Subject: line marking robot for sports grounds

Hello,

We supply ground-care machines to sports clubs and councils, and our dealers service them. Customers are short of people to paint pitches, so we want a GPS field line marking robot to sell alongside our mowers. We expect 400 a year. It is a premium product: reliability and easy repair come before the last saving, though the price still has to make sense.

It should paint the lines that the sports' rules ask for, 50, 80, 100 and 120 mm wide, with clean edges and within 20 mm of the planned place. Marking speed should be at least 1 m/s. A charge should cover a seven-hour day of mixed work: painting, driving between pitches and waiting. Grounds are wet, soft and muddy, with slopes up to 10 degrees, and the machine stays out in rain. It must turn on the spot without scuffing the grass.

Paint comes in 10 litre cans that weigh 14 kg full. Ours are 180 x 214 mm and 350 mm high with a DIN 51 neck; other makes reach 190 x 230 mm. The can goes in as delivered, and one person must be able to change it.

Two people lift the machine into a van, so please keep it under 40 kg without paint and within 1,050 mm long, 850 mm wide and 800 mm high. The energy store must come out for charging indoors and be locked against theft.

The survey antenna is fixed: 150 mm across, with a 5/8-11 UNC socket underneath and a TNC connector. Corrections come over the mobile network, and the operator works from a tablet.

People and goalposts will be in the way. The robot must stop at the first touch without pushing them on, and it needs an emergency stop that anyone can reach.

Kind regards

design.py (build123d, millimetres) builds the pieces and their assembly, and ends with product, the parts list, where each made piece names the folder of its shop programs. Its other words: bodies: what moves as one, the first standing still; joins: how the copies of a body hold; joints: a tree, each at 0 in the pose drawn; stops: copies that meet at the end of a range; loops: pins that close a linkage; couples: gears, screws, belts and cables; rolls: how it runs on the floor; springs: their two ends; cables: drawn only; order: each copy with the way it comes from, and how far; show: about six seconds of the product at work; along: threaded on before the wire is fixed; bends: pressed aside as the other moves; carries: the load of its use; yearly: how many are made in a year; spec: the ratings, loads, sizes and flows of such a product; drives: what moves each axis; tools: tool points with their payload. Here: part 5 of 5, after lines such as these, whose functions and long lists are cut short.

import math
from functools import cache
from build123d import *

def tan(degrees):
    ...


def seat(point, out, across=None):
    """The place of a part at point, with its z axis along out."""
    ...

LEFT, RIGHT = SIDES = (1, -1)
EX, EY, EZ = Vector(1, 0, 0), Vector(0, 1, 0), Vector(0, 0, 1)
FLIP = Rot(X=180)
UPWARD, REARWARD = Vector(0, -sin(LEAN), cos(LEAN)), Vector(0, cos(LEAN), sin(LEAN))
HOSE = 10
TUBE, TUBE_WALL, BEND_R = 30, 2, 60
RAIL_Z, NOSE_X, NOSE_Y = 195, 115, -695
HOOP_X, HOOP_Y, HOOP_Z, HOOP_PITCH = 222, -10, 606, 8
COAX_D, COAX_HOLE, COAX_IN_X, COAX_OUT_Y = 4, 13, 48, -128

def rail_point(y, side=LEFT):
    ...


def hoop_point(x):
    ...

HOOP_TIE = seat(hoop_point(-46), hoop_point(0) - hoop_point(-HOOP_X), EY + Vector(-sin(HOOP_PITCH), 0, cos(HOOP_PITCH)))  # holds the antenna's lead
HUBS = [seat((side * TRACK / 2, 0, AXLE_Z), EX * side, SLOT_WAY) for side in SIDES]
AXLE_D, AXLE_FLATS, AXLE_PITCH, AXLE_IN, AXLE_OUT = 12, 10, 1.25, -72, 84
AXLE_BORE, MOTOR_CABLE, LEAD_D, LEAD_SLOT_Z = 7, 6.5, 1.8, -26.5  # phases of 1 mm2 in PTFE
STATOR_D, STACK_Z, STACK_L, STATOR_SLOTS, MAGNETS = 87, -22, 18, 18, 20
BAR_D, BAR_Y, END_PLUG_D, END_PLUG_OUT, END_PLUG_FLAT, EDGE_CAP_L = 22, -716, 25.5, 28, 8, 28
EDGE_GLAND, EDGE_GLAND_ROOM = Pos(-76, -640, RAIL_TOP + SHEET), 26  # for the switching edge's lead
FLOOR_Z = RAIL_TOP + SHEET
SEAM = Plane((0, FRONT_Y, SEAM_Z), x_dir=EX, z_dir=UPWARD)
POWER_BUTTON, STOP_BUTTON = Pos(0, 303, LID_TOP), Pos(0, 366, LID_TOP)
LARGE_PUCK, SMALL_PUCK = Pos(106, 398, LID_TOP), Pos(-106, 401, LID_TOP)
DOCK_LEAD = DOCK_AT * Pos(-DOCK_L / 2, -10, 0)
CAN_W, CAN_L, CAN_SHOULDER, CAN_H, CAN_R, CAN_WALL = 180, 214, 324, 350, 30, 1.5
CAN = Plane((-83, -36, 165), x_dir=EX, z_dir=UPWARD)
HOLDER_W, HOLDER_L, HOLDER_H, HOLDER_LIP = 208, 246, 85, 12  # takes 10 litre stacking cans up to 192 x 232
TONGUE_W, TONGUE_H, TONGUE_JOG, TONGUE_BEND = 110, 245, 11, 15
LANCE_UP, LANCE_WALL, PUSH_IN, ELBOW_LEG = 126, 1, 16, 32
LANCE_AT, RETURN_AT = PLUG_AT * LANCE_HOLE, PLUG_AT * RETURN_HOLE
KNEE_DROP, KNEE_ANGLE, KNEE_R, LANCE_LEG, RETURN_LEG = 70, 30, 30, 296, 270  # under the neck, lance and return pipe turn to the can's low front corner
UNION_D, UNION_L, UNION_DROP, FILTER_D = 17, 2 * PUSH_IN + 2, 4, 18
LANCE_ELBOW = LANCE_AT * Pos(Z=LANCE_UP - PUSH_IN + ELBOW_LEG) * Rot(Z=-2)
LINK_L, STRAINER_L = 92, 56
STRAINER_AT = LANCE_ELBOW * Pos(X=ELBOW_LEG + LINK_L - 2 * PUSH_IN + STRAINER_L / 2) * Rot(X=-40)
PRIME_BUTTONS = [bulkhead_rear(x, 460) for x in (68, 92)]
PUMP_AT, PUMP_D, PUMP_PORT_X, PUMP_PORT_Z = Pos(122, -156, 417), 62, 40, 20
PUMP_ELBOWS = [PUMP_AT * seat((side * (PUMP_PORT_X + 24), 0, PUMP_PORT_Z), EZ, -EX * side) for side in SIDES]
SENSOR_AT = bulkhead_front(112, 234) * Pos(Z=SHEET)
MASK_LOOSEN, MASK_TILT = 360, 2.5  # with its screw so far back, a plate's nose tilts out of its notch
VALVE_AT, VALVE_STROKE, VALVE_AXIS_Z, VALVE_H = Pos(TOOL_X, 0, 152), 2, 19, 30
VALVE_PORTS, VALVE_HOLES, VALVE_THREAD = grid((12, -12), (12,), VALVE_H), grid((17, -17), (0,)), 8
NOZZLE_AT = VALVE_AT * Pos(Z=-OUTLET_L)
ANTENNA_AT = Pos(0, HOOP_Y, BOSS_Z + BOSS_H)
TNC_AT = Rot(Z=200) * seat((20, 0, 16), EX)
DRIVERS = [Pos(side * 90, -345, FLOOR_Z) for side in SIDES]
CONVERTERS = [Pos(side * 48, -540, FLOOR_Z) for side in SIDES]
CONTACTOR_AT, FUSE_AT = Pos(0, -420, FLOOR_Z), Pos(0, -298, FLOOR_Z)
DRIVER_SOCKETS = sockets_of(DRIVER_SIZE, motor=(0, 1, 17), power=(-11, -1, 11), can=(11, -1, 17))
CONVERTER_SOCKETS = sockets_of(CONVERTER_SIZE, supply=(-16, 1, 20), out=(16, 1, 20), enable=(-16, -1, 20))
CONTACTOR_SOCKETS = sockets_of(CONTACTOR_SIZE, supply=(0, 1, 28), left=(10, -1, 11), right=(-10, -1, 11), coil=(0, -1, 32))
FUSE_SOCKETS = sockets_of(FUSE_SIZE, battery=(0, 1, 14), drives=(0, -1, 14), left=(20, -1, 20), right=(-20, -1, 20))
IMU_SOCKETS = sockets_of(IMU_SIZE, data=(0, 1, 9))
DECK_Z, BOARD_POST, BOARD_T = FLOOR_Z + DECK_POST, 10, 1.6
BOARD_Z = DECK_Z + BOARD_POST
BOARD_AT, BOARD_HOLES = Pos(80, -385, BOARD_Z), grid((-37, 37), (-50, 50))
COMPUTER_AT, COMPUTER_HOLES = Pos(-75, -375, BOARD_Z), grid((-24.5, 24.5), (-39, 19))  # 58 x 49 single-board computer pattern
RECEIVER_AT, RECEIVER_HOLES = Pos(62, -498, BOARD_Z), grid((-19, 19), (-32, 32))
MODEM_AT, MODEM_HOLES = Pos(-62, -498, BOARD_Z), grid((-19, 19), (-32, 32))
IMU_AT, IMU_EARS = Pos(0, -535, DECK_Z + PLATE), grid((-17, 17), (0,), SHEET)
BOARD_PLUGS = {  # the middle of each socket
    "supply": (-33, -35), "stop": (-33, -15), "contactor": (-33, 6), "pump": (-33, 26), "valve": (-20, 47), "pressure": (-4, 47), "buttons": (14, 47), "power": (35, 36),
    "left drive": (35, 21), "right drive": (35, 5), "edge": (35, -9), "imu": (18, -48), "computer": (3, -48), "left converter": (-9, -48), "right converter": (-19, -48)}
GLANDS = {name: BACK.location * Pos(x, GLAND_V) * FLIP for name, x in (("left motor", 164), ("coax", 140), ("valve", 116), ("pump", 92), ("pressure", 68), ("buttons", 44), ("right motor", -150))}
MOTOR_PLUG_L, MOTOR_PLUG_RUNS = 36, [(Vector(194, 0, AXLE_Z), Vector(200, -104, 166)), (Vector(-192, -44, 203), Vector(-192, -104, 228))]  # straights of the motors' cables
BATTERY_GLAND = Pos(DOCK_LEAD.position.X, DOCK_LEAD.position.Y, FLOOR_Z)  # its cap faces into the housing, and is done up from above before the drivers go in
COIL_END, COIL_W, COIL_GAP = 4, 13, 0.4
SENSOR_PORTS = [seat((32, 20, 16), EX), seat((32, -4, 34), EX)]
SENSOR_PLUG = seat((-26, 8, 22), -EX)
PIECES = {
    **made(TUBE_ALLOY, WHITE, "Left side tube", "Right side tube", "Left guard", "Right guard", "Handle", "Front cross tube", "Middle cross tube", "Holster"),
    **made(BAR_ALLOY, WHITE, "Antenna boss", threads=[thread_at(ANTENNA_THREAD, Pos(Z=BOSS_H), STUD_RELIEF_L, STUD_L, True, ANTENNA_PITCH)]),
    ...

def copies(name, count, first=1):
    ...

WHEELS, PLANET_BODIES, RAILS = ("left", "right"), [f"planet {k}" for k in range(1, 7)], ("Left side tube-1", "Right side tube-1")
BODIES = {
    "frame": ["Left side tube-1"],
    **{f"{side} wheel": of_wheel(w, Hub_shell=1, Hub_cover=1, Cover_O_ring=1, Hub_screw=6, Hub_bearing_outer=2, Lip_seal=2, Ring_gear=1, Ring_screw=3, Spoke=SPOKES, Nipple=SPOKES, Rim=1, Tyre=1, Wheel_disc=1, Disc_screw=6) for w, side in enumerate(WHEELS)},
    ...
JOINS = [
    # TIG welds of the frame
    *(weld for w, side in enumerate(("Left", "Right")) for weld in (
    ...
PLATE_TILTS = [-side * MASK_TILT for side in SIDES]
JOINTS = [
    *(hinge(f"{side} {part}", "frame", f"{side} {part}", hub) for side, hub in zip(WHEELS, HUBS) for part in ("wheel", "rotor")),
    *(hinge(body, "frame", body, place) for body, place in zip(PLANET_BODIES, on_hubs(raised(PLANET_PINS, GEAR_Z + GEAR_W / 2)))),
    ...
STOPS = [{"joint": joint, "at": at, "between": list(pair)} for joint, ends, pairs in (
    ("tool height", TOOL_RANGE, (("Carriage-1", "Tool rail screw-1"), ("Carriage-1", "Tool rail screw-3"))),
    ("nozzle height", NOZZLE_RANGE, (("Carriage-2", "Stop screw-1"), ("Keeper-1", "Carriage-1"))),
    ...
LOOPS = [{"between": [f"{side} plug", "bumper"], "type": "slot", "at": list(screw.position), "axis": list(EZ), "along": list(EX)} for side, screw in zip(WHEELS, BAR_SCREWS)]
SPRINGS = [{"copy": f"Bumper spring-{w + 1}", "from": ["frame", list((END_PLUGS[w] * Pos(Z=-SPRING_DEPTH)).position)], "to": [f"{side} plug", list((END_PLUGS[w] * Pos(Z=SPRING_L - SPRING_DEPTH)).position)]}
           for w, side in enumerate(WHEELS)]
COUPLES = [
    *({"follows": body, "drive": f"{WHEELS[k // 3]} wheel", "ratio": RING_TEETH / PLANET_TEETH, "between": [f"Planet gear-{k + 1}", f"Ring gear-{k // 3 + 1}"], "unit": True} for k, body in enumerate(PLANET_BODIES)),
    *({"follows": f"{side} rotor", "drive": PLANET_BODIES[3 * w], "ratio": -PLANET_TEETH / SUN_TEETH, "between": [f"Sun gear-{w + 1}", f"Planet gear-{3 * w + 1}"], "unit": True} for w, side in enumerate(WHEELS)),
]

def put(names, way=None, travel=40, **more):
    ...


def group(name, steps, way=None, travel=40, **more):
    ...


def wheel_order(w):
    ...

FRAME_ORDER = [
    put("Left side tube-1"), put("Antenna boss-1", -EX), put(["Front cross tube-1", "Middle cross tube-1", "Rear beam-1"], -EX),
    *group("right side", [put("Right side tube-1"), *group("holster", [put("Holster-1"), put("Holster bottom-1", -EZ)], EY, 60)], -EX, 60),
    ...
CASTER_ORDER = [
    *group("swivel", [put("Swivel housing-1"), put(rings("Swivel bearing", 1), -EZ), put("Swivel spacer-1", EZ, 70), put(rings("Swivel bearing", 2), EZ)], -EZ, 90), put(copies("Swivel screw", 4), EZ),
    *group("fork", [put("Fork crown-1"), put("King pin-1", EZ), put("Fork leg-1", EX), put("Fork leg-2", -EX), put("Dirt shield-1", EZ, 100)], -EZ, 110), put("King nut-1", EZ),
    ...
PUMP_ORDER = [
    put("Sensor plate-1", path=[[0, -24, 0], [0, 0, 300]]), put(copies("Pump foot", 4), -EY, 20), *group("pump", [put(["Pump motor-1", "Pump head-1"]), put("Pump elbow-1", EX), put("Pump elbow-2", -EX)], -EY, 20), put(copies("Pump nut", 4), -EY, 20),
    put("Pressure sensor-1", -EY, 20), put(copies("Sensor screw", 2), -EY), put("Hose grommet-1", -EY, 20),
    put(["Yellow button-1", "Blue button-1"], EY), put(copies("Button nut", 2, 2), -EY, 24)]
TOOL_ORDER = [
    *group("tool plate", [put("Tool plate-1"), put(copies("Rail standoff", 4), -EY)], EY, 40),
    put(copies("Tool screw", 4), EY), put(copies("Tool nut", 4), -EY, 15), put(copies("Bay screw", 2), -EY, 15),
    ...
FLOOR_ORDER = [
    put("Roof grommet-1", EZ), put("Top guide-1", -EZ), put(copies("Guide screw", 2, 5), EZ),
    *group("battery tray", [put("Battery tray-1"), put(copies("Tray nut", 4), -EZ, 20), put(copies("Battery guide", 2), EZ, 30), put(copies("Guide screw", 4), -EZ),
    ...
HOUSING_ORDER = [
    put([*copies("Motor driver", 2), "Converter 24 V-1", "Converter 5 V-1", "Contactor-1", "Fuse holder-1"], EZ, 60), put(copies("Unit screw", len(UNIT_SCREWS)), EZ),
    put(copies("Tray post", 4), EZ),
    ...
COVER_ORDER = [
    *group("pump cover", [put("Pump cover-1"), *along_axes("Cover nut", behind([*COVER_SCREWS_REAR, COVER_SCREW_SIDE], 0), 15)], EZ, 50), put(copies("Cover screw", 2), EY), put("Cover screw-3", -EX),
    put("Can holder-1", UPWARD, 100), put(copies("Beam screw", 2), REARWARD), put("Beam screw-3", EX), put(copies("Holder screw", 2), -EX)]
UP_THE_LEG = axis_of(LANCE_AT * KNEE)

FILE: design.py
ORDER = [
    *FRAME_ORDER, *wheel_order(0), *wheel_order(1), *TOOL_ORDER, *PUMP_ORDER, *COVER_ORDER, *FLOOR_ORDER, *CASTER_ORDER, *HOUSING_ORDER,
    *group("paint supply", [
        put("Paint can-1"),
        *group("lance", [put("Lance-1"), put("Lance link-1", -UP_THE_LEG, LANCE_LEG), put("Lance link-2", -UP_THE_LEG, LANCE_LEG), put("Return pipe-1", UP_THE_LEG, RETURN_LEG),
                         put("Return union-1", UPWARD, 170), put("Can plug-1", UPWARD, 150), put("Vent tube-1", UPWARD), put("Foot filter-1", -UP_THE_LEG), put("Lance elbow-1", UPWARD),
                         put("Strainer hose-1", LANCE_ELBOW.x_axis.direction), put("Strainer-1", LANCE_ELBOW.x_axis.direction)], path=[list(UPWARD * 61.5), list(UP_THE_LEG * 345)])],
           path=[list(UPWARD * (HOLDER_H + 1)), list(REARWARD * -9.5 - EX * 10), list(UPWARD * 42 - REARWARD * TONGUE_JOG), list(UPWARD * 400)]),
    put("Can back-1", path=[list(UPWARD * (HOLDER_H + HOLDER_LIP + 3)), list(REARWARD * 200)]),
    put(["Antenna base-1", "Radome-1"], EZ), put("Hoop tie-1", in_place="tied"), put(BODIES["battery"], EX, 380),
    put("Lock bolt-1", -EZ, 30)]  # it comes inside the battery, and the key throws it from there


# ---- Cables and hoses
def mouth(place, out=0):
    """A point so far out of a socket or gland."""
    return (place * Pos(Z=out)).position


def run(d, finish, *corners, moving=0, body="nozzle"):
    """A cable through corners, rounded as far as its straights allow; the last few corners may ride on a moving body."""
    widest = 12 * d if d == HOSE else 3.4 * d
    corners = [Vector(c) for c in corners]
    legs = [b - a for a, b in zip(corners, corners[1:])]
    turns = [0, *(tan(a.get_angle(b) / 2) + 0.01 for a, b in zip(legs, legs[1:])), 0]
    radii = [leg.length / (turns[k] + turns[k + 1]) if turns[k] + turns[k + 1] else 0 for k, leg in enumerate(legs)]
    backs = [0, *(turns[k] * min(radii[k - 1], radii[k], widest) for k in range(1, len(legs))), 0]
    through = []
    for k, leg in enumerate(legs):
        way = leg.normalized()
        for n, point in ((k, corners[k] + way * backs[k]), (k + 1, corners[k + 1] - way * backs[k + 1])):
            if not through or (point - Vector(*through[-1][1])).length > d:
                through.append([body if n >= len(corners) - moving else "frame", [round(v, 2) for v in point], [round(v, 3) for v in way]])
    return {"d": d, "finish": finish, "through": through}


def gland(name, outside, inside):
    """The corners before and behind a gland, from the outside in."""
    return mouth(GLANDS[name], 22 + outside), mouth(GLANDS[name], -8 - inside)


def board(name, height=34):
    """Down into a socket of the controller board."""
    pad = (BOARD_AT * Pos(*BOARD_PLUGS[name], BOARD_T)).position
    return pad + EZ * height, pad


def plug(at, place, straight):
    return mouth(at * place, straight), mouth(at * place)


def module(at, x, y, height, straight=20):
    return plug(at, Pos(x, y, BOARD_T + height), straight)


def from_lid(place, depth, straight, xs, y, z):
    """A lead under the lid, with a service loop that reaches forward to y: the lid can be laid beside the housing with its leads plugged in."""
    return mouth(SEAM.location * place, -depth), mouth(SEAM.location * place, -depth - straight), *((x, y, z) for x in xs)


def push_in(place, straight):
    """The corners of a hose that ends in a push-in fitting."""
    return mouth(place, straight), mouth(place), mouth(place, -PUSH_IN)


WIRE, CLEAR_HOSE, BLUE_HOSE = "black rubber", "#e4ecdc plastic", "#6f8fdc plastic"
HIGH = BOARD_Z + BOARD_T + 34
PORTS = [VALVE_AT * p * Pos(Z=20) for p in VALVE_PORTS]
STRAINER_OUT = STRAINER_AT * seat((STRAINER_L / 2, 0, 0), EX)
PUMP_MOUTHS = [elbow * FLIP * Pos(Z=ELBOW_LEG) for elbow in PUMP_ELBOWS]
HUB_LEADS = (("yellow", -1, 1, [(-15, 14, LEAD_SLOT_Z), (-27, -10, STACK_Z - COIL_END)]), ("blue", 1, 1, [(15, 14, LEAD_SLOT_Z), (27, -10, STACK_Z - COIL_END)]),
             ("green", -1, -1, [(-18, 22, STACK_Z - 1.5)]), ("grey", 1, -1, [(8, 23, STACK_Z - COIL_END - 1)]))  # three phases; Hall sensors and thermistor
COIL_PLUG = VALVE_AT * Pos(0, 42, VALVE_AXIS_Z + 38)
TIE_EYE, EDGE_LEAD = HOOP_TIE * Pos(X=-(TUBE + COAX_D) / 2), Vector(EDGE_GLAND.position.X, BAR_Y, RAIL_Z)
SLACK_LOOP = ((62, -228, 484), (62, -224, 410), (170, -222, 410), (170, -206, 278))  # hangs in the pump bay, and pays out when the lance is lifted to its holster

# Rails:
#   36 V, 30 A  battery (key switch, protection board) > dock > fuse holder > contactor with precharge > both motor drivers (15 A each); branch fuses > both converters
#   24 V, 15 A  converter > controller board, where every branch is fused: 0.5 A PTC > stop contact 1 > contactor's coil and drivers' enable; 0.5 A PTC > the board's own supply;
#               0.5 A PTC > stop contact 2 > pump relay's coil; 5 A time-lag fuse > pump relay's contact > pump (1.9 A, 9 A at its start), and from there 0.5 A PTC > valve (0.25 A)
#    5 V,  5 A  converter > computer, and by USB to RTK receiver (which feeds the antenna) and modem; the board makes its own 5 V and 3.3 V for sensors
# The power button starts both converters by their enable leads; the board holds them on, and switches them off after the computer's shutdown.
# Each hub motor: three phases, Hall sensors and thermistor in one cable from its driver, through the hollow axle. The drivers take CAN from the board.
# Stopped or without power, the drivers short the phases as a brake.
# Pump, valve, contactor: MOSFETs on the board. Stop, power, yellow and blue buttons, switching edge, mirror contact, pressure sensor and inertial unit: inputs of the board.
CABLES = [
    run(HOSE, CLEAR_HOSE, *reversed(push_in(STRAINER_OUT, 42)), (176, -128, 654), (166, -192, 570), *SLACK_LOOP, *push_in(PUMP_MOUTHS[1], 127)),
    run(HOSE, CLEAR_HOSE, *reversed(push_in(PUMP_MOUTHS[0], 80)), *push_in(SENSOR_AT * SENSOR_PORTS[0], 44)),
    run(HOSE, BLUE_HOSE, *reversed(push_in(SENSOR_AT * SENSOR_PORTS[1], 33)), (199, -84, 258), (201, -54, 276), (198, -40, 420), *push_in(PORTS[0], 215), moving=3),
    run(HOSE, BLUE_HOSE, *reversed(push_in(RETURN_AT * Pos(Z=-UNION_DROP), 62 + UNION_DROP)), (-44, -90, 674), (26, -116, 702), (118, -128, 670), (178, -98, 572), (128, -56, 452),
        (112, 30, 440), (184, 78, 400), (180, 78, 310), *push_in(PORTS[1], 100), moving=3),

    run(8, WIRE, mouth(DOCK_LEAD, 56), mouth(BATTERY_GLAND, 12), mouth(BATTERY_GLAND, 62), mouth(FUSE_AT * FUSE_SOCKETS["battery"], 36) + Vector(-50, 0, 30), *plug(FUSE_AT, FUSE_SOCKETS["battery"], 30)),
    run(8, WIRE, *reversed(plug(FUSE_AT, FUSE_SOCKETS["drives"], 26)), *plug(CONTACTOR_AT, CONTACTOR_SOCKETS["supply"], 26)),
    *(run(6, WIRE, *reversed(plug(CONTACTOR_AT, CONTACTOR_SOCKETS[side], 28)), *plug(driver, DRIVER_SOCKETS["power"], 73)) for side, driver in zip(WHEELS, DRIVERS)),
    *(run(4, WIRE, *reversed(plug(FUSE_AT, FUSE_SOCKETS[side], 10)), (way * 42, -356, FLOOR_Z + 22), (way * 42, -430, FLOOR_Z + 22), *plug(converter, CONVERTER_SOCKETS["supply"], 14))
      for side, way, converter in zip(WHEELS, SIDES, CONVERTERS)),
    run(5, WIRE, *reversed(plug(CONVERTERS[0], CONVERTER_SOCKETS["out"], 18)), (14, -458, FLOOR_Z + 38), (14, -446, HIGH), *board("supply")),
    run(4, WIRE, *reversed(plug(CONVERTERS[1], CONVERTER_SOCKETS["out"], 14)), (-14, -454, FLOOR_Z + 38), (-14, -440, HIGH), *module(COMPUTER_AT, 24, -28, 3, 31)),
    *(run(3, WIRE, *reversed(plug(converter, CONVERTER_SOCKETS["enable"], 12)), (x, -592, HIGH - 12), (x, -470, HIGH - 12), *board(f"{side} converter", 22)) for side, converter, x in zip(WHEELS, CONVERTERS, (38, 28))),
    run(4, WIRE, *reversed(plug(CONTACTOR_AT, CONTACTOR_SOCKETS["coil"], 14)), (0, -456, HIGH), (0, -400, HIGH), *board("contactor")),
    run(3, WIRE, *reversed(plug(DRIVERS[0], DRIVER_SOCKETS["can"], 14)), (156, -415, FLOOR_Z + 20), (158, -400, HIGH), *board("left drive")),
    run(3, WIRE, *reversed(plug(DRIVERS[1], DRIVER_SOCKETS["can"], 14)), (-156, -415, FLOOR_Z + 32), (-158, -410, HIGH + 4), (-60, -422, HIGH + 18), *board("right drive", 50)),
    run(3, WIRE, *reversed(plug(IMU_AT, IMU_SOCKETS["data"], 16)), (8, -490, HIGH), *board("imu")),
    run(3, WIRE, *reversed(module(COMPUTER_AT, -24.5, -10, 8, 36)), *board("computer", 44)),
    run(3, WIRE, *reversed(module(COMPUTER_AT, 18, 33, 15, 44)), *module(RECEIVER_AT, 0, -30, 7, 52)),
    run(3, WIRE, *reversed(module(COMPUTER_AT, 0, 33, 15)), *module(MODEM_AT, 0, -30, 6, 29)),
    run(3, WIRE, *reversed(board("edge", 26)), (124, -460, HIGH - 8), (96, -590, HIGH - 16), mouth(EDGE_GLAND, 76), mouth(EDGE_GLAND, -37), EDGE_LEAD - EZ * 20, EDGE_LEAD - EZ * (BAR_D / 2 - 1), moving=2, body="bumper"),
    run(5, WIRE, *from_lid(STOP_BUTTON, 46, 36, (-14, 30), -530, 356), *board("stop", 72)),
    run(3, WIRE, *from_lid(POWER_BUTTON, 24, 30, (8, 56), -560, 374), *board("power", 92)),
    run(3, WIRE, *from_lid(LARGE_PUCK, 16, 50, (90, -62), -580, 364), *module(MODEM_AT, 0, 30, 8, 60)),
    run(3, WIRE, *from_lid(SMALL_PUCK, 16, 50, (-104, -70), -510, 372), *module(COMPUTER_AT, -18, 33, 14, 60)),

    run(MOTOR_CABLE, WIRE, mouth(HUBS[0], AXLE_IN + 20), *MOTOR_PLUG_RUNS[0], (166, -156, 166), *gland("left motor", 30, 14), *plug(DRIVERS[0], DRIVER_SOCKETS["motor"], 20)),
    run(MOTOR_CABLE, WIRE, mouth(HUBS[1], AXLE_IN + 20), mouth(HUBS[1], AXLE_IN - 22), *MOTOR_PLUG_RUNS[1], (-192, -160, 243), *gland("right motor", 19, 14), *plug(DRIVERS[1], DRIVER_SOCKETS["motor"], 20)),
    *(run(LEAD_D, f"{colour} plastic", *(mouth(hub * Pos(*corner)) for corner in ((x, y, AXLE_IN + 20), (x, y, LEAD_SLOT_Z - y), (x, 17, LEAD_SLOT_Z - y), *way)))
      for hub in HUBS for colour, x, y, way in HUB_LEADS),
    run(5, WIRE, *reversed(plug(PUMP_AT, Pos(-18, 0, -116) * FLIP, 14)), (90, -160, 268), *gland("pump", 22, 44), (70, -280, HIGH), *board("pump")),
    run(3, WIRE, *reversed(plug(SENSOR_AT, SENSOR_PLUG, 18)), *gland("pressure", 30, 40), (66, -280, HIGH + 10), *board("pressure", 44)),
    run(4, WIRE, mouth(PRIME_BUTTONS[0], -24), mouth(PRIME_BUTTONS[0], -38), (36, -138, 460), (36, -124, 400), (38, -124, 254), *gland("buttons", 20, 30), *board("buttons", 70)),
    run(2, WIRE, mouth(PRIME_BUTTONS[1], -24), mouth(PRIME_BUTTONS[1], -32), mouth(PRIME_BUTTONS[0] * Pos(X=4), -32), mouth(PRIME_BUTTONS[0] * Pos(X=4), -24)),
    run(4, WIRE, *reversed(board("valve", 24)), (100, -275, HIGH - 10), *reversed(gland("valve", 22, 36)), (116, -158, 214), (118, -124, 208), (190, -128, 214), (195, -126, 240.5), (195.5, -92, 240.5), (205, -34, 246), (204, -28, 390),
        mouth(COIL_PLUG, 180), mouth(COIL_PLUG), moving=2),
    run(COAX_D, WIRE, *reversed(plug(ANTENNA_AT, TNC_AT * Pos(Z=26), 20)), (-86, -34, 610), mouth(TIE_EYE, -16), mouth(TIE_EYE, 12), (-10, -20, 598), hoop_point(COAX_IN_X - 22) - EZ * 38, hoop_point(COAX_IN_X + 12), hoop_point(HOOP_X - 18) - EZ * 8,
        hoop_point(HOOP_X) - EZ * 60, rail_point(HOOP_Y) + EZ * 42, rail_point(HOOP_Y - 42), rail_point(COAX_OUT_Y + 10), rail_point(COAX_OUT_Y - 8) - EX * 34, (142, -140, RAIL_Z), *gland("coax", 18, 16),
        (136, -240, HIGH + 16), (132, -460, HIGH + 16), *module(RECEIVER_AT, 0, 30, 8, 42)),
]


def both(joint, value):
    return {f"{side} {joint}": value for side in WHEELS}


product = {
    "name": "GPS field line marking robot",
    "yearly": 400,
    "pieces": PIECES,
    "bodies": BODIES,
    "joins": JOINS,
    "joints": JOINTS,
    "stops": STOPS,
    "couples": COUPLES,
    "loops": LOOPS,
    "springs": SPRINGS,
    "bends": [[copy, "Front cross tube-1"] for copy in ("Switching edge-1", *copies("Bar tie", 2))] + [["Switching edge-1", rail] for rail in RAILS],
    "rolls": {"along": [0, -1, 0], "wheels": [["left wheel", "Tyre-1"], ["right wheel", "Tyre-2"], ["caster wheel", "Caster tyre-1"]]},
    # 0.5 Nm/A through 93:21 gears of 92 per cent: 14 Nm at 7 A, 30 Nm at the driver's 15 A. A slope of 10 degrees with a full can asks 13 Nm a wheel.
    "drives": [*({"joint": f"{side} wheel", "by": [f"Stator-{w + 1}", f"Magnet ring-{w + 1}"], "rated": 14, "peak": 30, "speed": 315, "brake": False} for w, side in enumerate(WHEELS)),
               {"joint": "valve", "by": ["Valve coil-1", "Valve plunger-1"], "rated": 10, "peak": 15, "speed": 100}],
    "tools": [{"on": "Can holder-1", "at": list(CAN.from_local_coords((0, 0, CAN_SHOULDER / 2))), "payload_kg": 14}],
    "carries": [{"on": ["Can holder-1"], "newtons": 140}],
    "cables": CABLES,
    "order": ORDER,
    "show": [{"move": both("screw", MASK_LOOSEN), "seconds": 0.3}, {"move": {f"{side} plate.turn": tilt for side, tilt in zip(WHEELS, PLATE_TILTS)}, "seconds": 0.2}, {"move": {**both("plate.slide", -10), "nozzle height": -20}, "seconds": 0.5},
             {"move": both("plate.turn", 0), "seconds": 0.2}, {"move": {**both("screw", 0), "tool height": -10}, "seconds": 0.4}, {"move": {"valve": VALVE_STROKE}, "seconds": 0.2},
             {"move": {"roll": 2200}, "seconds": 2.5, "steady": True}, {"move": {"valve": 0, "tool height": 50}, "seconds": 0.7}, {"move": {"swivel": 180}, "seconds": 0.6}, {"move": {"roll": 1400}, "seconds": 1}],
    "spec": {"size": [740, 920, 720], "grams": 35000, "volts": 36, "watts": 85, "run_hours": 7,
             "loads": [{"on": "Handle-1", "newtons": 470, "way": [0, 0, 1]}, {"on": "Cage bar-2", "newtons": 300, "way": [0, 1, 0]}, {"on": "Cage bar-1", "newtons": 100, "way": [0, 1, 0]}, {"on": "Cage bar-1", "newtons": 50, "way": [1, 0, 0]},
                       {"on": "Caster tyre-1", "newtons": 300, "way": [0, 1, 0]}, {"on": "Stop button head-1", "newtons": 150, "way": list(-UPWARD)}],
             "flows": [{"of": "water", "bar": 4, "in": list(mouth(PORTS[0], -8)), "out": list(mouth(NOZZLE_AT, -42)), "open": {"valve": VALVE_STROKE}, "shut": {"valve": 0}, "bore": 1}]},
}
